We keep getting asked by 4x4 shops for an electric winch that drags a bogged vehicle of around two tonnes out of mud, and I'd like us to build our own. It runs off the 12 V vehicle battery, and I don't want more than 500 A drawn at full pull. It should pull at least 3.4 tonnes with little rope on the drum, no slower than 1.8 m/min there, and reach an anchor 24 m away. Full pulls last about a minute, then it rests. When the driver lets go, the load must stay put. He also has to free the drum by hand in gloves (60 N at most) and walk the rope out. He must be able to stand clear while winding, and the rope may lead off 15 degrees to either side at full pull. The hook mustn't shake off a slack shackle. Expect rain, mud and road salt.

It bolts to the usual bumper plate, 6 to 8 mm thick, with four M10 holes at 254 x 114.3 mm. The plate's front has two M12 holes 254 mm apart for whatever guides the rope. It should arrive as one unit with its switchgear on board, no longer than 630 mm with any handle in any position, and no more than 300 mm above the plate with nothing plugged in. Two people lift it into place, so 42 kg at most with rope.

We plan 10,000 a year and need to build it for about €190. We're an ordinary hoist and winch maker: our own machining, presses, welding and assembly, with suppliers for sand and die castings, forgings, extrusions, mouldings, rubber, gears, bearings, heat treatment, coatings and electrical gear.

**Design reasoning**

The brief asks for 3.4 t, or 33.4 kN. I rate the winch at 37.8 kN on the first layer, about an eighth more, and size everything for that. The second load case is the rope leading 15 degrees sideways from the drum's end. The third is a load hanging on a stopped motor.

**One line or two storeys**

A motor beside or above the drum makes a short winch. But the drum's flange reaches 145 mm above the plate, a 114 mm motor on top makes 259, and a contactor 62 tall brings it to 321. The limit is 300. So motor, drum and gearbox lie on one axis, 76 above the plate, and the control box sits over the drum on two tie bars.

A self-locking worm would need no brake, but it is less than 50 % efficient. I choose a bought series motor, good for 12 N m. With 9.2 mm rope on a 63.5 mm barrel the drum needs 37.8 kN x 36.35 mm = 1,374 N m. Through a worm of 172.8 : 1 that asks for over 15.9 N m. Planetary gears at an estimated 75 % ask for 1,374 / 172.8 / 0.75 = 10.6 N m.

The barrel stays small for the same reason: one of 90 mm would need 14.5 N m. It is 224 long and takes 24 turns a layer. Three layers hold about 20 m, so there are four, and 27.5 m of rope. The fourth reaches 129.7 across, inside 138 mm flanges. Galvanised steel rope is cheaper than synthetic, and it tolerates the warm drum that my brake will give it.

**Getting 172.8 : 1 into 137 mm**

Two stages would need about 13 : 1 each. With a 12-tooth sun of module 1.5 that means a ring some 219 mm across, which would go through the bumper plate. Three stages do it: 12/24/60 teeth twice and 15/21/57 once, 6 x 6 x 4.8 = 172.8. Each carrier turns the next sun, back toward the drum, and the last turns the drum through a splined sleeve. The motor turns a hexagon shaft that starts inside the drum and runs through the hollow suns to the far end.

The last stage has four planets of module 2, 22 wide. Each pin carries 1,374 N m / 36 mm / 4 = 9.5 kN, which is 26.5 MPa on an 18 x 20 lined bush. Suns and planets are hobbed and case-hardened. The rings are alloy steel, broached right through. The last ring is itself a length of the gearbox's outside, which saves a casting round it. Six 5 mm dowels carry the gearbox's torque into the support, 1,366 N m / 64 mm / 6 = 3.6 kN each.

**Holding on when the switch is let go**

A brake outside the drum, with its 86 mm spindle, would bring the length to about 652 against 630. It goes inside the drum. Two lined 22 degree cones squeeze into a steel block pressed into the drum. A torsion spring twists a loose cam up the ramps of a keyed one to start the grip, and the load's torque climbs the ramps further. The gears need shaft and drum to turn at different speeds, so tying one to the other locks everything. Paying out, the motor's coupling pushes the loose cam back down.

The cam climbs only if its cone grips harder than the ramps need. At friction 0.28 the cone's arm is 0.28 x 19.5 / sin 22 = 14.6 mm. Greased ramps of 12 mm lead need 12 / 2π + 0.12 x 11 = 3.2 mm. That is more than four to one.

**Letting the rope run**

A dog clutch at the drum would have to carry all 1,374 N m. Instead I free the ring gear that the first two stages share. It reacts only 278 N m, or 4.9 kN on a locking pin at 57 mm radius. A lever draws the pin 9 mm out of its pocket, 2.5 past the ring's rim, and a quarter turn parks it in a notched ledge, still 1.1 past. The pockets are long, so that the pin has time to drop in as the ring turns.

**Frame, guide and hook**

Supports, gear housing and cover are die-cast aluminium. At 10,000 a year the tools pay, and iron would weigh 2.6 times as much. Ribs behind the drum's flange tie each support's hub to its rim. M10 x 30 bolts go up into square nuts in the feet. Through a 6 mm plate and about 4 of washers the bolt reaches 20 into a hole 21 deep; through 8 it reaches 18, still past the nut.

The drum turns in greased glass-filled nylon bushes. With the rope at one end a bush carries about 35 kN, or 39 MPa on 62 x 14.5. Whether they bear that for a minute beside a brake-warmed drum isn't shown: creep and wear are to be tested hot, and if they fail, lined steel bushes must replace them. Rolling bearings would last longer, but the €190 decides against them. The drum is steel tube with stamped flanges welded on, its journals turned after welding.

A plain slot would be cheaper than rollers, but steel rope would saw into it. Four tube rollers leave a window 183 wide and 16.7 high, in a stamped and welded steel frame. From the drum's end the rope turns about 22 degrees round an upright roller, which puts 2 x 37.8 x sin 11 = 14.4 kN on it. Its 14.3 mm alloy pin then sees about 390 MPa, if the bushes load evenly.

The hook is forged alloy steel with a sprung latch, pinned to the rope's eye.

**Current and control**

A bought reversing contactor switches the motor's field. The cables are 25 mm2, bent on 30 mm, and leave the box at the rear. The box is a stamped base with a moulded flame-retardant cover. The driver holds a rocker switch on a plug-in lead; radio would add a receiver to the cost. Rubber boots cover the motor's three power studs, O-rings the drum's journals, a gasket the gearbox's cover and a cap the socket.

**Putting it together**

Carriers are riveted and the brake is pressed into the drum first. The gear support takes dowels, seal, bush and drum, then the tie bars and the motor support. Sleeve, output ring, carriers, suns, clutch ring, housing and cover stack on from one side, and ten M5 x 100 screws clamp them. Motor and coupling follow, then the box and its wiring, the fairlead, the rope and the hook.

**Check against the brief**

One thing is missed: a cut-out that senses the motor's current. The model that follows doesn't have it, and that holds up its release.

- Pull, 3.4 t: the gearing gives 3.85 t within the motor's torque. The structure is to be tested. With a hub wall of 6.5, ribs of 5 and a web of 5.5 the supports' hubs would see an estimated 150 to 160 MPa at rated pull, against a yield of 160. So they are 9.5, 7.5 and 7.7 thick. That makes the sections about 1.4 times as large, and leaves some 160 / 1.4 = 114 MPa. The motor's 12 N m can pull 12 x 172.8 x 0.75 / 36.35 = 43 kN. An 8.2 mm rope of 1,770 grade would snap there; the 9.2 mm one breaks near 54 kN, or 49 at its swaged eye, and the hubs see about 130 MPa at 43. Stalled, the motor gives more, so both rope and hubs must bear the highest pull that the cut-out lets through.
- Speed, 1.8 m/min: 2.22 at an estimated 1,680 rpm (1,680 / 172.8 x π x 72.7 mm); to be tested.
- Current, 500 A: 5,100 W / 12 V = 425 A; to be tested. The slow 400 A fuse guards against a short, not against a long pull. A current-sensing cut-out must open the contactor above rated pull, and after a minute of it. Its sensor, its room in the box and the current at which it trips are to be worked out.
- A minute at full pull: to be tested; the motor and the nylon bushes are meant for no more. At 425 A the 25 mm2 cables warm by some 90 K in that time, so their insulation must be rated for it, or the copper be thicker.
- Reach, 24 m: met, 26 m with five turns left on the drum.
- Holding: to be tested. With hot linings (friction 0.15) the cones still win by 2.4. If the ramps have also run dry, at an estimated 0.4, it is 0.15 x 19.5 / sin 22 = 7.8 mm against 12 / 2π + 0.4 x 11 = 6.3, where cones of 30 degrees would lose with 5.8. That is only 1.2 to one, so the grease matters: it must be a high-temperature one, and its life is still to be established. The cones still let go, because tan 22 is 0.40, above the linings' 0.28. Lowering full load turns 37.8 kJ per metre into heat, perhaps 120 K, so long descents need pauses, which the cut-out must enforce with a timer, set by test.
- Release, 60 N: the spring gives 11 to 22 N; friction is to be tested, and so are the 20 mm knob in gloves and the drum's drag as he walks the rope out.
- Standing clear: met. The handset's lead is about 3.7 m long: 0.9 m across to the vehicle's side and 2.8 m back along it, enough for the driver's door. One of 1.8 m would keep him near the bumper.
- 15 degrees sideways: to be tested. The roller bushes' bores have moulding draft, which moves the load inward along the pins. At the bushes' inner ends, 7.2 kN x 25.4 mm would put about 640 MPa on an upright pin, so the pins' heat treatment must be set for that.
- Hook staying on: latched; to be tested.
- Rain, mud, salt: to be tested. At full pull the drum's O-rings lose about a third of their squeeze on one side. The steel beside the 5 mm dowels is only 2.0 thick; how much rust it can bear is to be worked out.
- One unit with its switchgear: met for the winch, contactor and box, where the cut-out has yet to find room; the fairlead bolts on separately, and the main fuse sits in the battery lead.
- Plate and bolt patterns: met, 254 x 114.3 for the winch's M10 and 254 for the fairlead's M12, for plates of 6 to 8.
- Length, 630: met, 566 with the lever pulled. Height, 300: met, about 257.
- Mass, 42 kg: estimated at 38.3; to be weighed.
- €190: not costed; parts, cut-out and our own hours must be added up before release. Nylon bushes, steel rope, die castings, stampings and a catalogue motor and contactor serve it.

design.py (build123d, millimetres) builds the pieces and their assembly, and ends with product, the parts list, where each made piece names the folder of its shop programs. Part 1 of 3:

FILE: design.py
"""12 V vehicle recovery winch, 3,850 kg: series motor, brake in the drum, three planetary stages, roller fairlead."""
import math
from collections import namedtuple
from functools import cache

from build123d import *


CUT = Mode.SUBTRACT
UP = (Align.CENTER, Align.CENTER, Align.MIN)

RATED_PULL, MOTOR_TORQUE = 37800, 12000  # N on the first layer, N mm

# Frame. Pieces on the drum's axis are built along z, which points to the gearbox.
AXIS_Z = 76
SUPPORT_X, SUPPORT_T, SUPPORT_W, SUPPORT_SHOULDER, SUPPORT_CROWN = 114, 28, 160, 73, 77.5
LUG_T, LUG_RECESS, RECESS_X, RIM_W, BOSS_D = 14, 7, 21, 3, 146
FOOT_T, FOOT_IN, FOOT_OUT, FOOT_H = 34, 43, 72, 23
MOUNT_X, MOUNT_Y, MOUNT_HOLE, MOUNT_DEPTH = 254, 114.3, 11, 21  # standard four-bolt winch pattern, M10; the holes go on past the nuts, for the ends of the kit's M10 x 30 bolts
NUT_POCKET, NUT_FLOOR, NUT_BACK = (18, 9.5), 8.5, 4.5  # for the mounting kit's DIN 557 M10 square nuts
RECESS_D, RECESS_T, HUB_D, WEB_T, RIB_T, RIBS = 141, 4.8, 86, 7.7, 7.5, 20  # ribs behind the drum's flange
SEAT_D, SEAT_END, LIP_D, STOCK = 67, 23, 63, 0.5
TIE_D, TIE_Y, TIE_UP, TIE_THREAD, TIE_DRILLED, TIE_HOLE = 14.287, 69, 63, 22, 26, 9
SUPPORT_TAPS = {True: (6, 14, 17), False: (5, 12, 15)}  # for motor and gearbox: thread, its depth, drilled depth
TAP_DRILL = {5: 4.2, 6: 5, 8: 6.8}
FACE_X, TIE_X = SUPPORT_X + SUPPORT_T, SUPPORT_X + LUG_RECESS

# Drum and rope
BARREL_D, BARREL_L, BORE_D, JOURNAL_D, TUBE_L = 63.5, 224, 47.625, 62, 275
FLANGE_D, FLANGE_T, FLANGE_SEAT, ANCHOR_R = 138, 4.76, 62.5, 42
BUSH_L, BUSH_FLANGE_D, BUSH_FLANGE_T, ORING_CORD = 14.5, 77, 1.5, 3
BUSH_PLAY, BUSH_PRESS, BUSH_LEAD, BUSH_DRAFT = 0.3, 0.1, 0.5, 0.022  # greased on the journal; pressing takes its share of the play
DRIVE_RING_D, DRIVE_RING_L, DRIVE_RING_PROUD = 52, 22.5, 4  # it stands proud by the leg of its weld
SPLINE = (1.5, 28)  # module and teeth of the drum's drive
ROPE_D, ROPE_TURNS, ROPE_LAYERS, ROPE_GAPS = 9.2, 24, 4, (0, 1, 2, 3)
ROPE_OUT = 26000  # of 27.5 m; five turns stay on the barrel and hold the pull
ROPE_R = BARREL_D / 2 + ROPE_D / 2 + (ROPE_LAYERS - 1) * ROPE_D * math.sin(math.pi / 3)

# Gears: 6 x 6 x 4.8 = 172.8 : 1. The sun is shifted out, planets and ring in.
Stage = namedtuple("Stage", "module sun planet ring shift count width pin tenon bush drive_t back_t plate_d")
STAGES = {1: Stage(1.5, 12, 24, 60, 0.3, 3, 10, 12, 10, 10, 3.42, 2.28, 78),
          2: Stage(1.5, 12, 24, 60, 0.3, 3, 15, 12, 10, 15, 6.35, 2.28, 78),
          3: Stage(2, 15, 21, 57, 0.15, 4, 22, 18, 16, 20, 7.94, 4.76, 106)}
PRESSURE_ANGLE, BACKLASH, SPLINE_PLAY, RING_ADDENDUM = 20, 0.08, 0.06, 0.65
END_PLAY, THRUST_T, RIVET_H, RIVET_LIP, PIN_PLAY, TENON_PLAY, SUN_BORE, SLEEVE_BORE = 0.2, 2.2, 0.9, 1, 0.04, 0.06, 9.6, 14
THRUST_D, GASKET_T, HEX_AF, HEX_PLAY, STUB_D, STUB_L = 41, 0.5, 7.938, 0.2, 6, 6.5
WEAR_T, WEAR_D, WEAR_BORE = {1: 0.61, 2: 0, 3: 0}, 72, 10.5  # a hard plate keeps the first sun out of its carrier's spline
SPIGOT = [(6.3, 0), (11, 0), (10.5, -0.8), (6.5, -0.8)]  # in the cover: it centres the last thrust washer when the first sun floats out of it
ORBIT = {k: s.module * (s.sun + s.planet) / 2 for k, s in STAGES.items()}
SPAN = {k: WEAR_T[k] + s.width + 2 * END_PLAY for k, s in STAGES.items()}
STACK = {k: s.drive_t + SPAN[k] + s.back_t for k, s in STAGES.items()}
CARRIER_X = {k: FACE_X + 1.5 + sum(STACK[j] + THRUST_T + END_PLAY for j in STAGES if j > k) for k in STAGES}
PLANET_X = {k: CARRIER_X[k] + s.drive_t + WEAR_T[k] + END_PLAY for k, s in STAGES.items()}
BOX_D, SCREW_PCD, SCREWS, SCREW_HOLE = 137, 128, 10, 5.3
OUTPUT_RING_L, HOUSING_L, COVER_T = 38, 46, 5.5  # the steel ring lies metal to metal between support and housing, on flange sealant
ROOM_D, LOBE_D = 130, 10
DOWEL_D, DOWEL_L, DOWEL_TIGHT, DOWEL_SLIP, DOWEL_DRILL = 5, 20, 4.97, 5.03, 4.8  # ISO 8734, pressed into the gear support
PEG_D, PEG_L, PEG_TIGHT, PEG_SLIP, PEG_DRILL, COVER_PEG = 3, 16, 2.98, 3.03, 2.8, 3  # ISO 8734 centring dowels, slim for the housing's thin wall
RING_DOWELS, HOUSING_DOWELS = (18, 54, 126, 162, 198, 342), (198, 342)  # angles on the screws' circle: six take the gears' torque, two centre housing and cover
LOBES = [*range(0, 360, 360 // SCREWS), *HOUSING_DOWELS]
HOUSING_X = FACE_X + OUTPUT_RING_L
COVER_X = HOUSING_X + HOUSING_L + GASKET_T
SUN_L = {1: COVER_X - 1.2 - PLANET_X[1], 2: PLANET_X[1] - END_PLAY - WEAR_T[1] - PLANET_X[2], 3: PLANET_X[2] - END_PLAY - PLANET_X[3]}
SLEEVE_X = TUBE_L / 2 + DRIVE_RING_PROUD - DRIVE_RING_L
SLEEVE_L = PLANET_X[3] - END_PLAY - SLEEVE_X

# Clutch. The ring gear's seat is oiled; the locking pin's guide and the lever's bore are greased.
CLUTCH_R, CLUTCH_PULL, CLUTCH_ENGAGE, CLUTCH_TURN = 57, 9, 6.5, 90
CLUTCH_RING_D, CLUTCH_RIM_D, CLUTCH_RIM_T, POCKETS, POCKET_D, POCKET_ARC = 99.7, 119.5, 10, 8, 10, 16
RING_SEAT_D, RING_WALL, RIM_ROOM = 100, 4, 120.4  # the ring gear turns in the bore of a wall across the housing
GUIDE_Z, GUIDE_T, GUIDE_W, GUIDE_HOLE, COLLAR_HOLE, SADDLE_W = 10.6, 8, 24, 9.5, 12.8, 20  # the guide holds the pin by nose and collar
LEVER_GLAND = (9.6, 1.4)  # for an 8 x 1 O-ring, which the spring's end coil keeps in
LOCK_D, LOCK_L, LOCK_NOSE, LOCK_SOCKET, CROSS_D = 12.7, 10, 9.4, 8, 3
CLUTCH_SPRING = dict(wire=0.9, outer=10.8, active_coils=6, free_length=30)
SPRING_POCKET, SPRING_POCKET_D, DETENT_BOSS_D, LEDGE_H, DETENT_H, NOTCH = 2, 11.6, 18, 8.5, 11, 0.6
LEVER_D, LEVER_RUN, LEVER_BEND, LEVER_RISE, LEVER_THREAD, LEVER_HOLE = 7.938, 43, 12, 27, 12, 8.1
KNOB = [(5.5, 0), (6, 1), (6, 13), (10, 27), (10, 32), (7.5, 35)]
KNOB_ROUND, KNOB_THREAD, KNOB_DRILLED = 4, 14, 18
CLUTCH_RING_L = COVER_X - HOUSING_X - 2 * END_PLAY
LOCK_X = HOUSING_X + GUIDE_Z + GUIDE_T
LEVER_X = LOCK_X + LOCK_L - LOCK_SOCKET
DETENT_X = COVER_X + COVER_T + CROSS_D / 2 + 0.3
SPRING_L = COVER_X + SPRING_POCKET - LOCK_X - LOCK_L
SADDLE_H = COVER_X - LOCK_X - LOCK_L - CLUTCH_PULL
NOSE_L = GUIDE_T + GUIDE_Z - CLUTCH_RIM_T - END_PLAY + CLUTCH_ENGAGE

# Motor
MOTOR_D, MOTOR_L, MOTOR_CAP, MOTOR_BOLT_R, MOTOR_BOLT_SEAT = 114.3, 135, 14, 47, 138
MOTOR_SPLINE, MOTOR_SHAFT_D, MOTOR_SHOULDER, MOTOR_SHAFT_L = (1, 14), 20, 11, 34
STUDS = [(96, 0, 125), (15, -12, 178), (15, 30, 185)]  # armature, field 1, field 2: from the flange, lean, heading of the cable
INSULATOR_D, INSULATOR_H, STUD_SEAT, STUD_H, EARTH_Z, DRAIN = 18, 13, 22, 33, 92, (92, 180)
BOOT_BORE, BOOT_WALL, BOOT_FOOT, BOOT_SPOUT, CABLE_D = 17, 2, 5, 32, 10
CABLE_BEND, CABLE_DROP = 3 * CABLE_D, (41, 55.5)  # least radius of the 25 mm2 cables, and the y of their two bends in the control box
TERMINAL_T, TERMINAL_TUBE, TERMINAL_L, BATTERY = 2, 9, 27, (-20, 40)

# Brake, inside the drum: two lined cones in a block. The cams' ramps and dogs take high-temperature grease; the linings stay dry.
COUPLING_D, COUPLING_BORE, COUPLING_DEPTH, COUPLING_FLOOR, COUPLING_HUB = 44, 37, 25, 5, 26
CAM_D, CAM_BASE, CAM_LEAD, RAMP, CAM_SPREAD, DOG_D, DOG, LUG = 28, 9, 12, 140, 30, 36, 40, 40
NOSE_D, CONE_L, CONE_ANGLE, DISC_T, PAD_T, BOND = 30, 10, 22, 3, 2.5, 0.05
BLOCK_SEAT, BLOCK_PRESS, BLOCK_LEAD, BLOCK_L, BLOCK_BORE = 48.5, 0.06, 48.8, 38, 31  # pressed in against a step, so that its heat goes into the drum
SHAFT_FLOAT = 1.8  # between motor and spindle, and again for the hexagon shaft, for the spread of the frame's length
SPINDLE_D, SPINDLE_L, SPINDLE_FLAT, SPINDLE_BORE, SOCKET_L, SOCKET_DRILLED = 15.875, 86, 6, 16, 12, 14
COIL_WIRE, COIL_R, COIL_TURNS, COIL_PITCH, COIL_BEND, COIL_LEG, COIL_HOLE = 1.2, 11, 7, 1.7, 3, 4.5, 2
CLIPS = {14: (13.4, 1, 3.5, 2.1, 3.3), 16: (15.2, 1, 3.7, 2.2, 3.3), 45: (42.5, 1.75, 6.7, 4.7, 5.6)}  # DIN 471: groove, thickness, lug, width, gap
CLIP_SLOT, CLIP_EDGE = 1.1, 1.5
LOCK_WASHERS = {5: (9.2, 5.1, 1.2), 8: (14.8, 8.1, 2)}  # DIN 127: outside, bore, thickness
COUPLING_HUB_L = MOTOR_SHAFT_L - MOTOR_SHOULDER - END_PLAY
CONE_SLOPE = 2 * math.tan(math.radians(CONE_ANGLE))
DISC_D = NOSE_D + CONE_SLOPE * CONE_L
PAD_D = DISC_D + 2 * PAD_T
SEAT_L = (PAD_D - BLOCK_BORE) / CONE_SLOPE
SPINDLE_X = MOTOR_SHAFT_L - FACE_X + SHAFT_FLOAT
CAM_X = SPINDLE_X + CLIP_EDGE + CLIP_SLOT
PAD_X = CAM_X + 2 * CAM_BASE + CAM_LEAD * (RAMP + CAM_SPREAD) / 360 + DISC_T
BLOCK_X, BACK_X = PAD_X + BLOCK_L / 2, PAD_X + BLOCK_L
SHAFT_X = SPINDLE_X + SPINDLE_L - SOCKET_L + SHAFT_FLOAT / 2
SHAFT_L = COVER_X - 1 - SHAFT_FLOAT / 2 - SHAFT_X
LEG_R, LEG_ANGLE = math.hypot(COIL_R, COIL_BEND), math.degrees(math.atan2(COIL_BEND, COIL_R))

# Control box
CASE_X, CASE_Z, CASE_WALL = -59, AXIS_Z + TIE_UP + TIE_D / 2, 2.5
CASE_SIDE = [(-66, -5, 0), (85, -5, 0), (83, 52, 50), (44, 96, 45), (-54, 93, 10), (-64, 45, 80)]  # y, height, corner radius
CASE_END = [(53, -5), (52, 38), (42, 105)]  # half width, height
CASE_NOSE, NOSE_Y = [(-5, 47, 36.5), (20, 46, 35.5), (45, 44, 30), (65, 41, 21), (84, 36, 6)], -45  # height, half width, reach
FLUTES, FLUTE_PITCH, FLUTE_R, FLUTE_DEPTH, CASE_PANEL = 6, 19, 8, 3, (68, 34, 12, 96.5)
SOCKET_AT, SOCKET_TILT, SOCKET_BOSS_R, SOCKET_HOLE, SOCKET_PCD = (0, -58, 86), 52, 32, 25, 42
SOCKET_D, SOCKET_T, COLLAR_D, COLLAR_H, PLUG_NOSE = 54, 3, 36, 8, 20
CAP_AT, CAP_D, CAP_H, CAP_T, CAP_BORE, CAP_SQUEEZE, CAP_PLAQUE = (42, -28), 44, 10, 1.5, 34, 0.25, (22, 9)
NUT_PLATE_T, NUT_PLATE_R = 3.04, 3
WINDOWS, TAB_X, TAB_Y, TAB_W, TAB_H, TAB_HOLE_Z = [(82, 23.5), (12, 35)], 49.9, 67, 14, 19, 12
REAR_SCREW_X, REAR_SCREW_Z, CLINCH_HOLE = 20, 29.5, 5.4
LIMITER_D, LIMITER_BORE, LIMITER_L, LIMITER_SLIT, LIMITER_HOLE = 6, 4.8, 3, 0.8, 5.9  # slit steel sleeves spring into the cover's wall, and take its screws' preload off the plastic
BASE_T, BASE_W, BASE_REAR, BASE_FLANGE, BASE_SCREW_X = 1.52, 92, 80.9, (84, 36.5), 12
GROMMET_XS, GROMMET_Z, EARTH_HOLE = (-30, -10, 10, 30), 14, (0, 29)
CONTACTOR, CONTACTOR_Y, CONTACTOR_FEET, POST_H = (76, 60, 44), -8, 76, 5  # set forward, so that its cables have room to bend down to the grommets
POSTS = [(-28, 0), (-10, -18), (10, -18), (28, 0)]  # field 1, field 2, armature, battery

# Fairlead; its holes take the standard two M12 bolts at 254, with room behind for the mounting plate's upstand and their heads.
# Window and cheeks stand clear of the rope's way from the drum's end turns to the upright rollers.
FAIR_Y, FAIR_W, FAIR_H, FAIR_T, FAIR_DEPTH, FAIR_WINDOW, FAIR_HOLE = -95, 302, 114, 4.76, 38, (214, 56), 13
ROLLER_D, ROLLER_BORE, ROLLER_PIN_D, PIN_HOLE, ROLLER_PLAY, CLIP_PLAY = 41.275, 31.75, 14.287, 14.7, 0.5, 0.7
UPRIGHT_X, UPRIGHT_OUT, EAR_R, LEVEL_OUT, LEVEL_PITCH, CHEEK_X, CHEEK_OUT = 112, 65, 22, 27, 58, 102, 41
ROLLER_BUSH_L, ROLLER_FLANGE_D, ROLLER_FLANGE_T, ROLLER_WALL, ROLLER_RIBS, ROLLER_BUSH_PLAY = 20, 37, 2.5, 2.2, 10, 0.25
CRUSH_D, CRUSH_L, CRUSH_ROOM, CRUSH_PRESS = 2, 16, 0.15, 0.4  # the ribs alone are pressed, and take up the scatter of the tube's raw bore
GAP = {"long": 2 * CHEEK_X, "short": FAIR_H - 2 * FAIR_T}
ROLLER_L = {k: g - 2 * (ROLLER_FLANGE_T + ROLLER_PLAY) for k, g in GAP.items()}
ROLLER_PIN_L = {k: g + 2 * (FAIR_T + CLIP_PLAY + CLIP_SLOT + CLIP_EDGE) for k, g in GAP.items()}

# Hook, in its own plane: outer edge, inner edge, thickness
HOOK_Y = FAIR_Y - UPRIGHT_OUT - 18.2
HOOK = [(-59, 80, -47, 86, 10, 0), (-61, 65, -41, 70, 18, 0.1), (-63.5, 47, -39.5, 54, 27, 0.4), (-61, 28, -37.5, 42, 32, 0.5), (-47, 9.5, -31, 33, 33, 0.5),
        (-23, 0, -22, 29, 31, 0.5), (1, 1.5, -12, 30, 25, 0.4), (19, 14, -3.5, 37, 20, 0.3), (26, 37, 0, 48, 16, 0.1), (21, 57, -2, 60, 14, 0),
        (12, 72, -7, 71, 12, 0), (2, 83, -9.5, 81, 8, 0), (-5.5, 92, -9, 91, 3, 0)]
CLEVIS = [(12, 15.5, 12, 12.5, 3), (8.5, 18.5, 8.5, 9.5, 17), (0, 19, 0, 9.5, 24), (-11, 18.8, -9, 9.5, 21), (-25, 15, -17, 7, 19)]
FORGE_DRAFT = 7
CLEVIS_AT, CLEVIS_ANGLE, CROTCH, CLEVIS_W, CLEVIS_HOLE = (-77, 95), 150, (-32, 0, -20, 0, 19), 38, 12.3
CLEVIS_PIN_D, CLEVIS_PIN_L, THIMBLE_W = 12, 45, 16
PIVOT, PIVOT_R, PIVOT_T, PIVOT_HOLE, RIVET_GRIP = (-41, 98), 5.5, 6, 4.2, 18
LATCH_T, LATCH_W, LATCH_L, LATCH_WEB, LATCH_EAR, LATCH_SIDE, LATCH_SHUT, LATCH_OPEN = 0.91, 16, 44, 6.5, 5, 4.5, -48.8, 38.5
TWIST_WIRE, TWIST_R, TWIST_PITCH, TWIST_LEG, TWIST_Z, TWIST_BEND = 1, 3.5, 1.1, 16, 3.6, 2  # a coil on each side of the lug
TWIST_SWEEP, TWIST_START = 1208.5, 178.6  # degrees of each coil, and where the bridge on the hook leaves it

# Handset: along x, finger grooves at -y, split at z = 0. Rows: x, lower edge, upper edge, thickness
GRIP = [(-1, -11, 11, 22), (4, -14, 14, 27), (11, -14, 13.5, 26), (18, -11.5, 11.5, 23), (25, -13.5, 11, 23), (32, -11.5, 11, 23), (39, -14, 11, 23),
        (46, -12, 11, 23), (53, -14.5, 11.5, 24), (60, -13, 12, 24), (67, -14, 12.5, 26), (74, -14, 13.5, 27), (81, -14, 13.5, 27)]
HEAD = [(-24, 3, 20, 18, 1.3), (-18, 1, 34, 29, 1.5), (-12, -1.5, 50, 41, 1.4), (-6, -3.5, 58, 48, 1.1), (-2, -3.5, 56, 46, 1.1), (1, -3.5, 50, 41, 1.1)]  # depth, rise, height, width, walls
FACE_AT, FACE_TILT, HAND_WALL, HAND_DRAFT, ROCKER_CUT, ROCKER_TIP = (91, 0, 0), 10, 2, 1, 17, 12
HAND_SCREWS, HAND_BOSS, GX_HOLE, GX_SEAT = (22, 60), 9, 12.2, 2.13


def polar(r, angle):
    return r * math.cos(math.radians(angle)), r * math.sin(math.radians(angle))


def rod(d, z0, z1, mode=Mode.ADD):
    with Locations((0, 0, z0)):
        Cylinder(d / 2, z1 - z0, align=UP, mode=mode)


def cone(d0, d1, z0, z1, mode=Mode.ADD):
    with Locations((0, 0, z0)):
        Cone(d0 / 2, d1 / 2, z1 - z0, align=UP, mode=mode)


def turned(profile, mode=Mode.ADD):
    with BuildSketch(Plane.XZ) as section:
        Polygon(*profile, align=None)
    revolve(section.sketch, Axis.Z, mode=mode)


def tapped(d, thread, drilled):
    """A blind tapped hole, down from z = 0."""
    rod(d, -thread, 0, CUT)
    rod(TAP_DRILL[d], -drilled, 0, CUT)


def dowel_hole(d, drill, depth):
    """A blind reamed hole, down from z = 0."""
    rod(d, -depth - 0.3, 0, CUT)
    rod(drill, -depth - 1, 0, CUT)


def on_screw_circle(*angles):
    return [polar(SCREW_PCD / 2, a) for a in angles]


def ring(d, bore, length):
    with BuildPart() as part:
        rod(d, 0, length)
        rod(bore, 0, length, CUT)
    return part.part


def outline(points):
    """A face from points with corner radii."""
    with BuildSketch() as face:
        Polygon(*[p[:2] for p in points], align=None)
        for x, y, r in points:
            if r:
                fillet(face.vertices().sort_by_distance((x, y))[0], r)
    return face.sketch


def sector(d, start, angle):
    """A slice of a circle."""
    with BuildSketch() as cut:
        Circle(d / 2)
        Polygon((0, 0), *[polar(d, start + angle * k / 2) for k in range(3)], align=None, mode=Mode.INTERSECT)
    return cut.sketch


def flowing(rows, steps=3):
    """The rows of a loft, with more between them on smooth curves."""
    ends = [[2 * u - v for u, v in zip(*rows[:2])], *rows, [2 * v - u for u, v in zip(*rows[-2:])]]
    return [[b + t / 2 * (c - a + t * (2 * a - 5 * b + 4 * c - d + t * (3 * b - 3 * c + d - a))) for a, b, c, d in zip(*ends[i:i + 4])]
            for i in range(len(rows) - 1) for t in [k / steps for k in range(steps)]] + [rows[-1]]


def oval(x0, y0, x1, y1, thick, draft, point=0.0, side=0, past=0):
    """A section across a line, leaning in from z = 0 by the draft; point narrows it toward the line's start. side gives one half, which begins past z = 0."""
    a, b = Vector(x0, y0, -side * past), Vector(x1, y1, -side * past)
    half, lean, edges = (b - a) / 2, math.tan(math.radians(draft)) * thick / (b - a).length, []
    turns = [k * math.pi / 6 for k in range(7)]
    for up in [side] if side else [1, -1]:
        high = Vector(0, 0, up * (thick / 2 + past))
        spots = [a + half * (1 - math.cos(t) * (1 - lean * math.sin(t))) + high * math.sin(t) * (1 - point * math.cos(t)) for t in turns]
        edges.append(Edge.make_spline(spots, [half * lean + high * (1 - point), half * lean - high * (1 + point)], parameters=turns, scale=False))
    return Wire(edges + [Edge.make_line(a, b)] * abs(side))

def flanks(module, teeth, shift=0.0, thinner=BACKLASH, tip=1.0, root=1.25):
    """Points up one involute flank and down the other, for each tooth; the first tooth lies on x."""
    pitch, alpha = module * teeth / 2, math.radians(PRESSURE_ANGLE)
    base, r0, r1 = pitch * math.cos(alpha), pitch + module * (shift - root), pitch + module * (shift + tip)
    half = (module * (math.pi / 2 + 2 * shift * math.tan(alpha)) - thinner) / (2 * pitch) + math.tan(alpha) - alpha
    radii = [r0 + (r1 - r0) * k / 4 for k in range(5)]
    rolls = [math.acos(min(base / r, 1)) for r in radii]
    side = [(r, math.degrees(half - math.tan(a) + a)) for r, a in zip(radii, rolls)]
    return [[polar(r, 360 * k / teeth + way * a) for r, a in side[::-way]] for k in range(teeth) for way in (-1, 1)]


def toothed(sides):
    """The face inside these flanks."""
    edges = [Edge.make_spline([Vector(p) for p in side]) for side in sides]
    edges += [Edge.make_line(a[-1], b[0]) for a, b in zip(sides, sides[1:] + sides[:1])]
    return Face(Wire(edges))


def spline_hole(module, teeth, shift=0.0):
    return flanks(module, teeth, shift, -SPLINE_PLAY, 1.15, RING_ADDENDUM)

def ring_teeth(k):
    s = STAGES[k]
    return flanks(s.module, s.ring, -s.shift, -BACKLASH, 1.25, RING_ADDENDUM)


def d_bore():
    with BuildSketch() as bore:
        Circle(SPINDLE_BORE / 2)
        with Locations((0, SPINDLE_FLAT + 0.1)):
            Rectangle(SPINDLE_BORE, SPINDLE_BORE, align=(Align.CENTER, Align.MIN), mode=CUT)
    return bore.sketch


# ---------------------------------------------------------------- frame
def support_screws(motor):
    return PolarLocations(MOTOR_BOLT_R, 2) if motor else PolarLocations(SCREW_PCD / 2, SCREWS)


def support_bosses(motor):
    dowels = [] if motor else [Rot(Z=a) * Pos(SCREW_PCD / 2, 0) for a in RING_DOWELS]
    return Locations(*support_screws(motor).local_locations, *dowels)


@cache
def support_casting(motor):
    """Inner face at z = 0, with stock under the feet, in the bore and on the seating land."""
    half, floor = SUPPORT_W / 2, -AXIS_Z - 1.2
    with BuildPart() as cast:
        with BuildSketch() as plate:
            with BuildLine():
                Polyline((-half, SUPPORT_SHOULDER), (-half, floor), (half, floor), (half, SUPPORT_SHOULDER))
                ThreePointArc((half, SUPPORT_SHOULDER), (0, SUPPORT_CROWN), (-half, SUPPORT_SHOULDER))
            make_face()
            fillet(plate.vertices().group_by(Axis.Y)[-1], 8)
        extrude(amount=LUG_T, taper=1.5)
        cone(BOSS_D + 3, BOSS_D - 2, LUG_T, SUPPORT_T)
        fillet(cast.faces().sort_by(Axis.Z)[-1].edges(), 2.5)
        with BuildSketch():  # feet
            with Locations(*[(s * (FOOT_IN + FOOT_OUT) / 2, floor) for s in (-1, 1)]):
                Rectangle(FOOT_OUT - FOOT_IN, FOOT_H - AXIS_Z - floor, align=(Align.CENTER, Align.MIN))
        extrude(amount=FOOT_T, taper=1.5)
        with BuildSketch() as corners:
            offset(plate.sketch, -RIM_W)
            Circle(RECESS_D / 2 + RIM_W, mode=CUT)
            with Locations((RECESS_X, floor)):
                Rectangle(SUPPORT_W, SUPPORT_W, align=Align.MIN, mode=Mode.INTERSECT)
            with Locations((MOUNT_Y / 2, floor)):  # a solid pad round the bolt
                Rectangle(NUT_POCKET[0] + 2 * NUT_BACK - 1, FOOT_H - AXIS_Z - floor, align=(Align.CENTER, Align.MIN), mode=CUT)
            fillet(corners.vertices().filter_by(lambda v: v.X < RECESS_X + 1 or v.Y < 0), 1.2)
        recess = extrude(amount=LUG_RECESS, taper=3, mode=CUT)
        mirror(recess, Plane.YZ, mode=CUT)
        with BuildSketch(Plane.XY.offset(FOOT_T)):
            with Locations(*[(s * MOUNT_Y / 2, NUT_FLOOR + NUT_POCKET[1] / 2 - AXIS_Z) for s in (-1, 1)]):
                RectangleRounded(NUT_POCKET[0] + 1, NUT_POCKET[1] + 1, 1.5)
        extrude(amount=NUT_BACK - FOOT_T, taper=1, mode=CUT)
        cone(RECESS_D + 0.6, RECESS_D, 0, RECESS_T, CUT)
        web, wall = SUPPORT_T - WEB_T, RECESS_D / 2 - 1.5
        turned([(HUB_D / 2, RECESS_T), (wall, RECESS_T), (wall - 0.8, web), (HUB_D / 2 + 0.8, web)], CUT)
        with BuildSketch(Plane.XY.offset(web)):  # ribs and screw bosses
            with PolarLocations((HUB_D / 2 + wall) / 2, RIBS):
                Rectangle(wall - HUB_D / 2 + 4, RIB_T)
        extrude(amount=RECESS_T - web, taper=2.3)
        with BuildSketch(Plane.XY.offset(web)), support_bosses(motor):
            SlotCenterPoint((1.7, 0), (0, 0), LOBE_D)
        extrude(amount=RECESS_T - web, taper=2.3)
        land = (MOTOR_D if motor else BOX_D) / 2
        turned([(land - 13, SUPPORT_T), (land, SUPPORT_T), (land - STOCK, SUPPORT_T + STOCK), (land - 12, SUPPORT_T + STOCK)])
        with support_bosses(motor):  # cored from both sides
            pilot = TAP_DRILL[SUPPORT_TAPS[motor][0]] - 0.3
            cone(pilot - 0.8, pilot, SUPPORT_T - SUPPORT_TAPS[motor][1] + 2, SUPPORT_T + STOCK, CUT)
            cone(pilot, pilot - 0.6, RECESS_T, SUPPORT_T - SUPPORT_TAPS[motor][2] - 3, CUT)
        cone(SEAT_D - 0.5, SEAT_D - 2, RECESS_T, SEAT_END - STOCK, CUT)
        cone(LIP_D - 0.4, LIP_D - 0.9, SEAT_END - STOCK, SUPPORT_T, CUT)
    return cast.part


def support(motor):
    with BuildPart() as part:
        add(support_casting(motor))
        rod(BOX_D + 1, SUPPORT_T, SUPPORT_T + 1, CUT)
        rod(SEAT_D, 0, SEAT_END, CUT)
        rod(LIP_D, 0, SUPPORT_T, CUT)
        with Locations((-TIE_Y, TIE_UP), (TIE_Y, TIE_UP)):
            rod(TIE_HOLE, 0, LUG_T, CUT)
        with Locations((0, 0, SUPPORT_T)), support_screws(motor):
            tapped(*SUPPORT_TAPS[motor])
        if not motor:
            with Locations((0, 0, SUPPORT_T)), Locations(*on_screw_circle(*RING_DOWELS)):
                dowel_hole(DOWEL_TIGHT, DOWEL_DRILL, DOWEL_L / 2)
        with Locations(Location((0, -AXIS_Z, MOUNT_X / 2 - SUPPORT_X), (-90, 0, 0))):
            Box(2 * SUPPORT_W, 4 * FOOT_T, 2, align=(Align.CENTER, Align.CENTER, Align.MAX), mode=CUT)
            with GridLocations(MOUNT_Y, 0, 2, 1):
                rod(MOUNT_HOLE, 0, MOUNT_DEPTH, CUT)
    return part.part


def make_motor_support():
    return support(True)


def make_gear_support():
    return support(False)


def make_tie_bar():
    with BuildPart() as bar:
        rod(TIE_D, -TIE_X, TIE_X)
        chamfer(bar.edges().filter_by(GeomType.CIRCLE), 0.5)
        with Locations(Pos(Z=TIE_X), Rot(X=180) * Pos(Z=TIE_X)):
            tapped(8, TIE_THREAD, TIE_DRILLED)
        with Locations(*[Location((0, 0, CASE_X + s * BASE_SCREW_X), (90, 0, 0)) for s in (-1, 1)]):  # the control box's screws
            Cylinder(2.5, 2 * TIE_D, mode=CUT)
    return bar.part


# ---------------------------------------------------------------- drum
def make_drum_tube():
    with BuildPart() as tube:
        rod(JOURNAL_D, -TUBE_L / 2, TUBE_L / 2)
        chamfer(tube.edges().filter_by(GeomType.CIRCLE), 1)
        rod(FLANGE_SEAT, -BARREL_L / 2 - FLANGE_T, BARREL_L / 2 + FLANGE_T)
        rod(BARREL_D, -BARREL_L / 2, BARREL_L / 2)
        rod(BORE_D, -TUBE_L / 2, TUBE_L / 2, CUT)
        rod(DRIVE_RING_D + 0.1, SLEEVE_X, TUBE_L / 2, CUT)
        turned([(0, -TUBE_L / 2), (BLOCK_LEAD / 2, -TUBE_L / 2), (BLOCK_LEAD / 2, PAD_X - 1), (BLOCK_SEAT / 2, PAD_X), (BLOCK_SEAT / 2, BACK_X), (0, BACK_X)], CUT)  # for the brake block
    return tube.part


def make_drum_flange():
    with BuildPart() as flange:
        add(ring(FLANGE_D, FLANGE_SEAT + 0.1, FLANGE_T))
        with Locations((ANCHOR_R, 0)):  # M5 for the rope's lug
            rod(5, 0, FLANGE_T, CUT)
    return flange.part


def make_drive_ring():
    with BuildPart() as drive:
        rod(DRIVE_RING_D, 0, DRIVE_RING_L)
        extrude(toothed(spline_hole(*SPLINE)), DRIVE_RING_L, mode=CUT)
    return drive.part


def make_drum_bush():
    with BuildPart() as bush:
        rod(BUSH_FLANGE_D, -BUSH_FLANGE_T, 0)
        rod(SEAT_D + BUSH_PRESS, 0, BUSH_L)
        chamfer(bush.faces().sort_by(Axis.Z)[-1].edges(), BUSH_LEAD)
        rod(JOURNAL_D + BUSH_PLAY, -BUSH_FLANGE_T, BUSH_L, CUT)
    return bush.part


def make_drive_sleeve():
    groove, thick = CLIPS[45][:2]
    with BuildPart() as sleeve:
        extrude(toothed(flanks(*SPLINE)), SLEEVE_L)
        rod(SLEEVE_BORE, 0, SLEEVE_L, CUT)
        with Locations((0, 0, DRIVE_RING_L + 0.1)):
            add(ring(DRIVE_RING_D, groove, thick + 0.1), mode=CUT)
    return sleeve.part


# ---------------------------------------------------------------- gearbox
def make_sun(k):
    s = STAGES[k]
    with BuildPart() as sun:
        extrude(toothed(flanks(s.module, s.sun, s.shift)), SUN_L[k])
        with BuildSketch():
            RegularPolygon((HEX_AF + HEX_PLAY) / 2, 6, major_radius=False) if k == 1 else Circle(SUN_BORE / 2)
        extrude(amount=SUN_L[k], mode=CUT)
    return sun.part


def make_planet(k):
    s = STAGES[k]
    with BuildPart() as planet:
        extrude(toothed(flanks(s.module, s.planet, -s.shift)), s.width)
        rod(s.pin + 2, 0, s.width, CUT)
    return planet.part


def make_planet_pin(k, riveted=True):
    """A shouldered rivet, whose soft tenons swell tight in riveting; z = 0 is the outer face of the drive plate."""
    s = STAGES[k]
    tenon, head = s.tenon - TENON_PLAY, s.tenon + 2 * RIVET_LIP
    end, tail = (head, RIVET_H) if riveted else (tenon, RIVET_H * (head / tenon) ** 2)
    with BuildPart() as pin:
        rod(tenon, 0, STACK[k])
        rod(s.pin - PIN_PLAY, s.drive_t, s.drive_t + SPAN[k])
        rod(end, -tail, 0)
        rod(end, STACK[k], STACK[k] + tail)
    return pin.part


def plate_spline(k):
    return spline_hole(*SPLINE) if k == 3 else spline_hole(STAGES[k + 1].module, STAGES[k + 1].sun, STAGES[k + 1].shift)


def sun_clearance(k):
    s = STAGES[k]
    return math.ceil(s.module * (s.sun + 2 + 2 * s.shift) + 0.8)


def carrier_plate(k, thick, middle):
    s = STAGES[k]
    with BuildPart() as plate:
        with BuildSketch():
            Circle(s.plate_d / 2)
            add(middle, mode=CUT)
            with PolarLocations(ORBIT[k], s.count):
                Circle(s.tenon / 2, mode=CUT)
        extrude(amount=thick)
    return plate.part


def make_drive_plate(k):
    return carrier_plate(k, STAGES[k].drive_t, toothed(plate_spline(k)))


def make_back_plate(k):
    return carrier_plate(k, STAGES[k].back_t, Circle(sun_clearance(k) / 2))


def make_wear_plate():
    with BuildPart() as plate:
        add(ring(WEAR_D, WEAR_BORE, WEAR_T[1]))
        with PolarLocations(ORBIT[1], STAGES[1].count):
            rod(STAGES[1].pin + 0.1, 0, WEAR_T[1], CUT)
    return plate.part


def make_thrust_washer(k):
    return ring(THRUST_D, sun_clearance(k) - 0.5, THRUST_T)


def ring_phase(k):
    return 180 / STAGES[k].ring * (1 - STAGES[k].planet % 2)


def make_output_ring():
    with BuildPart() as gear:
        rod(BOX_D, 0, OUTPUT_RING_L)
        chamfer(gear.edges().filter_by(GeomType.CIRCLE), 0.5)
        extrude(toothed(ring_teeth(3)), OUTPUT_RING_L, mode=CUT)
        with PolarLocations(SCREW_PCD / 2, SCREWS):
            rod(SCREW_HOLE, 0, OUTPUT_RING_L, CUT)
        with Locations(*on_screw_circle(*RING_DOWELS)), Locations(Rot(X=180)):
            dowel_hole(DOWEL_SLIP, DOWEL_DRILL, DOWEL_L / 2)
        with Locations(*on_screw_circle(*HOUSING_DOWELS)), Locations((0, 0, OUTPUT_RING_L)):
            dowel_hole(PEG_SLIP, PEG_DRILL, PEG_L / 2)
    return gear.part


def make_clutch_ring():
    """Long pockets give the pin time to drop while the ring spins; under load their round ends wrap it."""
    with BuildPart() as gear:
        with BuildSketch():
            Circle(CLUTCH_RIM_D / 2)
            with PolarLocations(0, POCKETS):
                SlotArc(Edge.make_circle(CLUTCH_R, start_angle=-POCKET_ARC, end_angle=0), POCKET_D, mode=CUT)
        extrude(amount=CLUTCH_RIM_T)
        rod(CLUTCH_RING_D, 0, CLUTCH_RING_L)
        extrude(Rot(Z=ring_phase(1)) * toothed(ring_teeth(1)), CLUTCH_RING_L, mode=CUT)
    return gear.part


@cache
def housing_casting():
    """The cores meet at the wall that carries the ring gear and the locking pin's guide."""
    with BuildPart() as cast:
        cone(BOX_D + 0.6, BOX_D - 0.6, 0, HOUSING_L)
        for place, depth, draft in ((Location(), GUIDE_Z, 2), (Location((0, 0, HOUSING_L), (0, 180, 0)), HOUSING_L - GUIDE_Z - RING_WALL, 1.2)):
            grow = 2 * depth * math.tan(math.radians(draft))
            with BuildPart(mode=Mode.PRIVATE) as core:
                cone(ROOM_D + grow, ROOM_D, 0, depth)
                with Locations(*on_screw_circle(*LOBES)):
                    cone(LOBE_D - grow, LOBE_D, 0, depth, CUT)
                fillet(core.edges().filter_by(GeomType.CIRCLE, reverse=True), 2)
            add(place * core.part, mode=CUT)
        with PolarLocations(SCREW_PCD / 2, SCREWS):
            cone(SCREW_HOLE - 0.8, SCREW_HOLE - 1.4, 0, GUIDE_Z, CUT)
        cone(RING_SEAT_D + 2 * RING_WALL + 1, RING_SEAT_D + 2 * RING_WALL - 1, GUIDE_Z, GUIDE_Z + GUIDE_T)
        with BuildSketch(Plane.XY.offset(GUIDE_Z)):
            with Locations((0, CLUTCH_R)):
                Rectangle(GUIDE_W, 2 * (BOX_D / 2 - CLUTCH_R) - 5)
        extrude(amount=GUIDE_T + LOCK_L, taper=2)
        cone(RING_SEAT_D - 1.6, RING_SEAT_D - 0.4, GUIDE_Z, GUIDE_Z + GUIDE_T + LOCK_L, CUT)
        with Locations((0, CLUTCH_R, GUIDE_Z + GUIDE_T + STOCK)):
            cone(COLLAR_HOLE - 1.6, COLLAR_HOLE - 0.8, 0, LOCK_L, CUT)
        with BuildSketch(Plane((0, RING_SEAT_D / 2, GUIDE_Z + GUIDE_T + STOCK))):  # open toward the ring gear
            Rectangle(6, 8)
        extrude(amount=LOCK_L, taper=-2, mode=CUT)
    return cast.part


def make_gear_housing():
    with BuildPart() as housing:
        add(housing_casting())
        rod(RIM_ROOM, 0, GUIDE_Z, CUT)
        rod(RING_SEAT_D, 0, HOUSING_L, CUT)
        with PolarLocations(SCREW_PCD / 2, SCREWS):
            rod(SCREW_HOLE, 0, HOUSING_L, CUT)
        for end, depth in ((Rot(X=180), PEG_L / 2), (Pos(Z=HOUSING_L), PEG_L - COVER_PEG - GASKET_T)):
            with Locations(*on_screw_circle(*HOUSING_DOWELS)), Locations(end):
                dowel_hole(PEG_TIGHT, PEG_DRILL, depth)
        with Locations((0, CLUTCH_R)):
            rod(GUIDE_HOLE, 0, HOUSING_L, CUT)
            rod(COLLAR_HOLE, GUIDE_Z + GUIDE_T, HOUSING_L, CUT)
    return housing.part


def make_gasket():
    with BuildPart() as gasket:
        with BuildSketch():
            Circle(BOX_D / 2)
            Circle(ROOM_D / 2, mode=CUT)
            with Locations(*on_screw_circle(*LOBES)):
                Circle(LOBE_D / 2 + 1)
            Circle(BOX_D / 2, mode=Mode.INTERSECT)
            for a in LOBES:
                with Locations(Rot(Z=a) * Pos(BOX_D / 2, 0)):
                    SlotCenterToCenter(BOX_D - SCREW_PCD, PEG_D + 0.3 if a in HOUSING_DOWELS else SCREW_HOLE, mode=CUT)
        extrude(amount=GASKET_T)
    return gasket.part


@cache
def cover_casting():
    gap = CROSS_D + 0.2
    with BuildPart() as cast:
        cone(BOX_D + 1.4, BOX_D + 0.8, 0, COVER_T)
        chamfer(cast.faces().sort_by(Axis.Z)[-1].edges(), 0.6)
        cone(18, 15, COVER_T, COVER_T + 4)
        turned(SPIGOT)
        with BuildSketch(Plane((0, CLUTCH_R, COVER_T))):  # the cross pin drops into the slot, or parks on the ledge
            Circle(DETENT_BOSS_D / 2)
            Rectangle(2 * DETENT_BOSS_D, gap, mode=CUT)
        extrude(amount=LEDGE_H, taper=2)
        with BuildSketch(Plane((0, CLUTCH_R, COVER_T + LEDGE_H))):
            with PolarLocations(gap / 2 * math.sqrt(2) + 0.05, 2, start_angle=135):
                Rectangle(DETENT_BOSS_D, DETENT_BOSS_D, rotation=-45, align=Align.MIN)
            Circle(DETENT_BOSS_D / 2 - 0.6, mode=Mode.INTERSECT)
            Rectangle(2 * DETENT_BOSS_D, gap + 0.6, mode=CUT)
        extrude(amount=DETENT_H - LEDGE_H, taper=2)
        with Locations(Location((0, CLUTCH_R, COVER_T + LEDGE_H + CROSS_D / 2 - NOTCH), (90, 0, 0))):
            Cylinder(CROSS_D / 2, DETENT_BOSS_D + 1, mode=CUT)
        with BuildSketch():  # saddle that stops the locking pin
            with Locations((0, CLUTCH_R)):
                RectangleRounded(SADDLE_W, 10, 2)
        extrude(amount=-SADDLE_H, taper=2)
        with Locations((0, CLUTCH_R)):
            cone(SPRING_POCKET_D + 0.2, SPRING_POCKET_D - 0.6, -SADDLE_H, SPRING_POCKET, CUT)
    return cast.part


def make_gear_cover():
    with BuildPart() as cover:
        add(cover_casting())
        rod(STUB_D + 2, 0, STUB_L - 1, CUT)
        with PolarLocations(SCREW_PCD / 2, SCREWS):
            rod(SCREW_HOLE, 0, COVER_T, CUT)
        with Locations(*on_screw_circle(*HOUSING_DOWELS)), Locations(Rot(X=180)):
            dowel_hole(PEG_SLIP, PEG_DRILL, COVER_PEG)
        with Locations((0, CLUTCH_R)):
            rod(LEVER_HOLE, 0, COVER_T + DETENT_H, CUT)
            rod(LEVER_GLAND[0], 0, SPRING_POCKET + LEVER_GLAND[1], CUT)
    return cover.part


def make_hex_shaft():
    with BuildPart() as shaft:
        with BuildSketch():
            RegularPolygon(HEX_AF / 2, 6, major_radius=False)
        extrude(amount=SHAFT_L)
        rod(STUB_D - 0.06, SHAFT_L, SHAFT_L + STUB_L - 0.3)
    return shaft.part


# ---------------------------------------------------------------- clutch
def make_locking_pin():
    with BuildPart() as pin:
        rod(LOCK_NOSE, -NOSE_L, 0)
        chamfer(pin.faces().sort_by(Axis.Z)[0].edges(), 0.5)
        rod(LOCK_D, 0, LOCK_L)
        rod(8, LOCK_L - LOCK_SOCKET, LOCK_L, CUT)
        with Locations(Location((0, 0, LOCK_L - LOCK_SOCKET / 2), (0, 90, 0))):
            Cylinder(CROSS_D / 2, 2 * LOCK_D, mode=CUT)
    return pin.part


def make_clutch_lever():
    top = LEVER_RUN + LEVER_BEND
    with BuildPart() as lever:
        with BuildLine(Plane.YZ):
            FilletPolyline((0, 0), (0, top), (LEVER_BEND + LEVER_RISE, top), radius=LEVER_BEND)
        with BuildSketch():
            Circle(LEVER_D / 2)
        sweep()
        with Locations(*[Location((0, 0, z), (0, 90, 0)) for z in (LOCK_SOCKET / 2, DETENT_X - LEVER_X)]):
            Cylinder(CROSS_D / 2, 2 * LEVER_D, mode=CUT)
    return lever.part

def make_clutch_knob():
    with BuildPart() as knob:
        with BuildSketch(Plane.XZ) as section:
            Polygon((0, 0), *KNOB, (0, KNOB[-1][1]), align=None)
            fillet(section.vertices().group_by(Axis.X)[-1], KNOB_ROUND)
        revolve(axis=Axis.Z)
        with Locations(Rot(X=180)):
            tapped(8, KNOB_THREAD, KNOB_DRILLED)
    return knob.part


def make_clutch_spring():
    return ring(CLUTCH_SPRING["outer"], CLUTCH_SPRING["outer"] - 2 * CLUTCH_SPRING["wire"], SPRING_L)

# ---------------------------------------------------------------- brake
def make_coupling():
    """z = 0 is the cup's floor. Paying out, its lugs push the loose cam down the ramps; winding in, they drive the keyed cam, and the loose one trails off."""
    with BuildPart() as cup:
        with BuildSketch():
            Circle(COUPLING_BORE / 2)
            for k in (0, 180):
                add(sector(COUPLING_D, (RAMP - DOG) / 2 - LUG - 0.1 + k, LUG), mode=CUT)
            Circle(CAM_D / 2 + 0.4)
        room = extrude(amount=COUPLING_DEPTH, mode=Mode.PRIVATE)
        rod(COUPLING_D, -COUPLING_FLOOR, COUPLING_DEPTH)
        add(room, mode=CUT)
        rod(COUPLING_HUB, -COUPLING_HUB_L, 0)
        extrude(toothed(spline_hole(*MOTOR_SPLINE)), -COUPLING_HUB_L, mode=CUT)
    return cup.part


def cam():
    """Two right-hand ramps on a base with two dogs."""
    rise = CAM_LEAD * RAMP / 360
    with BuildPart() as ramp:
        with BuildLine():
            Helix(CAM_LEAD, rise, CAM_D / 2)
        with BuildSketch(Plane.XZ):
            with Locations((SPINDLE_FLAT - 1, 1)):
                Rectangle(CAM_D / 2, CAM_BASE - 1, align=Align.MIN)
        sweep(is_frenet=True)
        rod(CAM_D, 0, CAM_BASE + rise + 1, Mode.INTERSECT)
    with BuildPart() as part:
        rod(CAM_D, 0, CAM_BASE)
        with PolarLocations(0, 2):
            add(ramp.part)
        for k in (0, 180):
            extrude(sector(DOG_D, (RAMP - DOG) / 2 + k, DOG), CAM_BASE)
    return part.part


def brake_cone():
    """It stands on its nose."""
    with BuildPart() as part:
        cone(NOSE_D, DISC_D, 0, CONE_L)
        rod(DISC_D, CONE_L, CONE_L + DISC_T)
    return part.part


def make_keyed_cam():
    with BuildPart() as part:
        add(cam())
        extrude(d_bore(), 3 * CAM_BASE, mode=CUT)
    return part.part


def make_loose_cam(bore=SPINDLE_BORE):
    with BuildPart() as part:
        add(cam())
        add(Pos(Z=-CONE_L - DISC_T) * brake_cone())
        rod(bore, -CONE_L - DISC_T, 3 * CAM_BASE, CUT)
        with Locations(polar(LEG_R, RAMP + CAM_SPREAD + LEG_ANGLE)):
            rod(COIL_HOLE, -CONE_L - DISC_T, COIL_LEG + 0.5 - CONE_L - DISC_T, CUT)
    return part.part


def make_brake_plate():
    with BuildPart() as plate:
        add(brake_cone())
        extrude(d_bore(), CONE_L + DISC_T, mode=CUT)
        with Locations(polar(LEG_R, LEG_ANGLE)):
            rod(COIL_HOLE, 0, CONE_L + DISC_T, CUT)
    return plate.part


def make_brake_pad():
    with BuildPart() as pad:
        cone(PAD_D, NOSE_D + 2 * PAD_T, 0, CONE_L)
        cone(DISC_D + BOND, NOSE_D + BOND, 0, CONE_L, CUT)
    return pad.part


def make_brake_block():
    with BuildPart() as block:
        rod(BLOCK_SEAT + BLOCK_PRESS, 0, BLOCK_L)
        chamfer(block.edges().filter_by(GeomType.CIRCLE), 0.4)
        rod(BLOCK_BORE, 0, BLOCK_L, CUT)
        cone(PAD_D, BLOCK_BORE, 0, SEAT_L, CUT)
        cone(BLOCK_BORE, PAD_D, BLOCK_L - SEAT_L, BLOCK_L, CUT)
    return block.part


def spindle_grooves():
    return CLIP_EDGE, BACK_X + DISC_T - SPINDLE_X


def make_brake_spindle():
    with BuildPart() as spindle:
        rod(SPINDLE_D, 0, SPINDLE_L)
        chamfer(spindle.edges().filter_by(GeomType.CIRCLE), 0.3)
        with Locations(*[(0, 0, z) for z in spindle_grooves()]):
            add(ring(2 * SPINDLE_D, CLIPS[16][0], CLIP_SLOT), mode=CUT)
        with Locations((0, SPINDLE_FLAT + SPINDLE_D / 2)):
            Box(SPINDLE_D, SPINDLE_D, SPINDLE_L, align=UP, mode=CUT)
        rod(8, SPINDLE_L - SOCKET_DRILLED, SPINDLE_L, CUT)
        with BuildSketch(Plane.XY.offset(SPINDLE_L)):
            RegularPolygon((HEX_AF + HEX_PLAY) / 2, 6, major_radius=False)
        extrude(amount=-SOCKET_L, mode=CUT)
    return spindle.part


def wire_along(path, d):
    with BuildPart() as wire:
        with BuildSketch(Plane(path[0] @ 0, z_dir=path[0] % 0)):
            Circle(d / 2)
        sweep(path=Wire(path))
    return wire.part


def make_brake_spring():
    """A torsion spring with both legs along the axis."""
    height = COIL_TURNS * COIL_PITCH
    coil = Helix(COIL_PITCH, height, COIL_R, center=(0, 0, -height / 2))
    bend, leg = Vector(0, COIL_BEND, COIL_BEND), Vector(0, 0, COIL_LEG)
    first, last = coil @ 0 - bend, coil @ 1 + bend
    path = [Edge.make_line(first - leg, first), Edge.make_tangent_arc(first, leg, coil @ 0), coil.edge(), Edge.make_tangent_arc(coil @ 1, (0, 1, 0), last), Edge.make_line(last, last + leg)]
    return wire_along(path, COIL_WIRE)


# ---------------------------------------------------------------- control box
SOCKET = Location(SOCKET_AT, (SOCKET_TILT, 0, 0))


@cache
def case_body(wall):
    """The cover's outside (wall 0) or the room inside it, reaching below the rim."""
    with BuildSketch(Plane.YZ) as side:
        Polygon(*[p[:2] for p in CASE_SIDE], align=None)
        for y, z, r in CASE_SIDE[2:]:
            fillet(side.vertices().sort_by_distance((y, z))[0], r)
        if wall:
            offset(amount=-wall)
    with BuildSketch(Plane.XZ) as end:
        Polygon(*[(x - wall, z) for x, z in CASE_END], *[(wall - x, z) for x, z in CASE_END[::-1]], align=None)
        fillet(end.vertices().group_by(Axis.Y)[1], 60)
    with BuildPart() as body:
        extrude(side.sketch, CASE_END[0][0] + 1, both=True)
        extrude(end.sketch, 2 * BASE_REAR, both=True, mode=Mode.INTERSECT)
        fillet([e for e in body.edges() if abs(e.center().X) > 1 and max(v.Z for v in e.vertices()) > 0 and max(v.Z for v in e.vertices()) - min(v.Z for v in e.vertices()) > 1e-3], 4.5 - wall)
        for s in (-1, 1):
            with Locations(Location((s * (CASE_END[0][0] + FLUTE_R - FLUTE_DEPTH), -3, -6), (0, -1.5 * s, 0))), GridLocations(0, FLUTE_PITCH, 1, FLUTES):
                rod(2 * (FLUTE_R + wall), 0, CASE_END[-1][1], CUT)
        for z, half, reach in CASE_NOSE:
            with BuildSketch(Plane((0, NOSE_Y, z + wall / 5))):
                Ellipse(half - wall, reach - wall)
        loft()
        with BuildSketch(Plane((0, NOSE_Y, 15))):
            Ellipse(40 - wall, 34.5 - wall)
        with BuildSketch(Plane(Pos(Z=-wall / math.cos(math.radians(SOCKET_TILT))) * SOCKET)):
            Ellipse(SOCKET_BOSS_R - wall, SOCKET_BOSS_R - 1.5 * wall)
        loft()
        if not wall:  # raised panel
            with BuildSketch(Plane((0, CASE_PANEL[2], CASE_PANEL[3] - 6))):
                RectangleRounded(*CASE_PANEL[:2], 4)
            extrude(amount=6, taper=10)
    return body.part


def case_window():
    with BuildPart() as window:
        for k, (width, height) in enumerate(WINDOWS):
            with BuildSketch(Plane((0, BASE_REAR + 3, -1))):
                Rectangle(width + 2, 12 - k)
            extrude(amount=height + 1, taper=1.5)
    return window.part


def cover_screws():
    """Each screw's place on the outer face of the base's tab or flange."""
    sides = [Location((s * TAB_X, TAB_Y, TAB_HOLE_Z), (0, s * 90, 0)) for s in (-1, 1)]
    return sides + [Location((s * REAR_SCREW_X, BASE_REAR, REAR_SCREW_Z), (-90, 0, 0)) for s in (-1, 1)]


def make_box_cover(drilled=True):
    with BuildPart() as cover:
        add(case_body(0))
        add(case_body(CASE_WALL), mode=CUT)
        split(bisect_by=Plane.XY)
        add(case_window(), mode=CUT)
        if drilled:
            with Locations(SOCKET):
                rod(SOCKET_HOLE, -2 * CASE_WALL, 1, CUT)
                with PolarLocations(SOCKET_PCD / 2, 4, start_angle=45):
                    rod(3.4, -CASE_WALL - 0.5, 1, CUT)
            with Locations(*cover_screws()):
                rod(LIMITER_HOLE, -0.5, 2 * CASE_WALL, CUT)
    return cover.part


def base_front():
    """Outline of the floor ahead of the tabs, as points with corner radii."""
    front, nose = CASE_SIDE[0][0] + 6, BASE_SCREW_X + 8
    half = [(nose, -TIE_Y - 6, 6), (nose, front, 3), (BASE_W / 2, front, 3)]
    return [(-x, y, r) for x, y, r in half[::-1]] + half


def base_holes():
    bars = [(s * BASE_SCREW_X, t * TIE_Y, 5.5) for s in (-1, 1) for t in (-1, 1)]
    return bars + [(0, CONTACTOR_Y + s * CONTACTOR_FEET / 2, 5.5) for s in (-1, 1)]


def bent_tab(reach, height, thick):
    """Section of a flange whose outside stands at reach; the inside radius is one thickness."""
    with BuildSketch() as tab:
        root = reach - 2 * thick - 6
        Polygon((root, 0), (reach, 0), (reach, height), (reach - thick, height), (reach - thick, thick), (root, thick), align=None)
        fillet(tab.vertices().sort_by_distance((reach - thick, thick))[0], thick)
        fillet(tab.vertices().sort_by_distance((reach, 0))[0], 2 * thick)
    return tab.sketch


def make_box_base():
    with BuildPart() as base:
        extrude(outline(base_front() + [(s * BASE_W / 2, TAB_Y + TAB_W / 2, 0) for s in (1, -1)]), BASE_T)
        extrude(Plane.YZ * bent_tab(BASE_REAR, BASE_FLANGE[1], BASE_T), BASE_FLANGE[0] / 2, both=True)
        tab = extrude(Plane.XZ.offset(-TAB_Y) * bent_tab(TAB_X, TAB_H, BASE_T), TAB_W / 2, both=True)
        mirror(tab, Plane.YZ)
        for x, y, d in base_holes():
            with Locations((x, y)):
                rod(d, 0, BASE_T, CUT)
        for x, z, d in [(x, GROMMET_Z, 14) for x in GROMMET_XS] + [(*EARTH_HOLE, 6)]:
            with Locations(Location((x, BASE_REAR, z), (90, 0, 0))):
                rod(d, 0, BASE_T, CUT)
        with Locations(*cover_screws()):
            rod(CLINCH_HOLE, -BASE_T, 0, CUT)
    return base.part


def make_socket_plate():
    """Takes the socket's four M3 screws behind the cover's wall."""
    side = SOCKET_PCD / math.sqrt(2) + 2 * NUT_PLATE_R
    with BuildPart() as plate:
        with BuildSketch():
            RectangleRounded(side, side, NUT_PLATE_R)
            Circle(SOCKET_HOLE / 2, mode=CUT)
            with PolarLocations(SOCKET_PCD / 2, 4, start_angle=45):
                Circle(3 / 2, mode=CUT)
        extrude(amount=NUT_PLATE_T)
    return plate.part
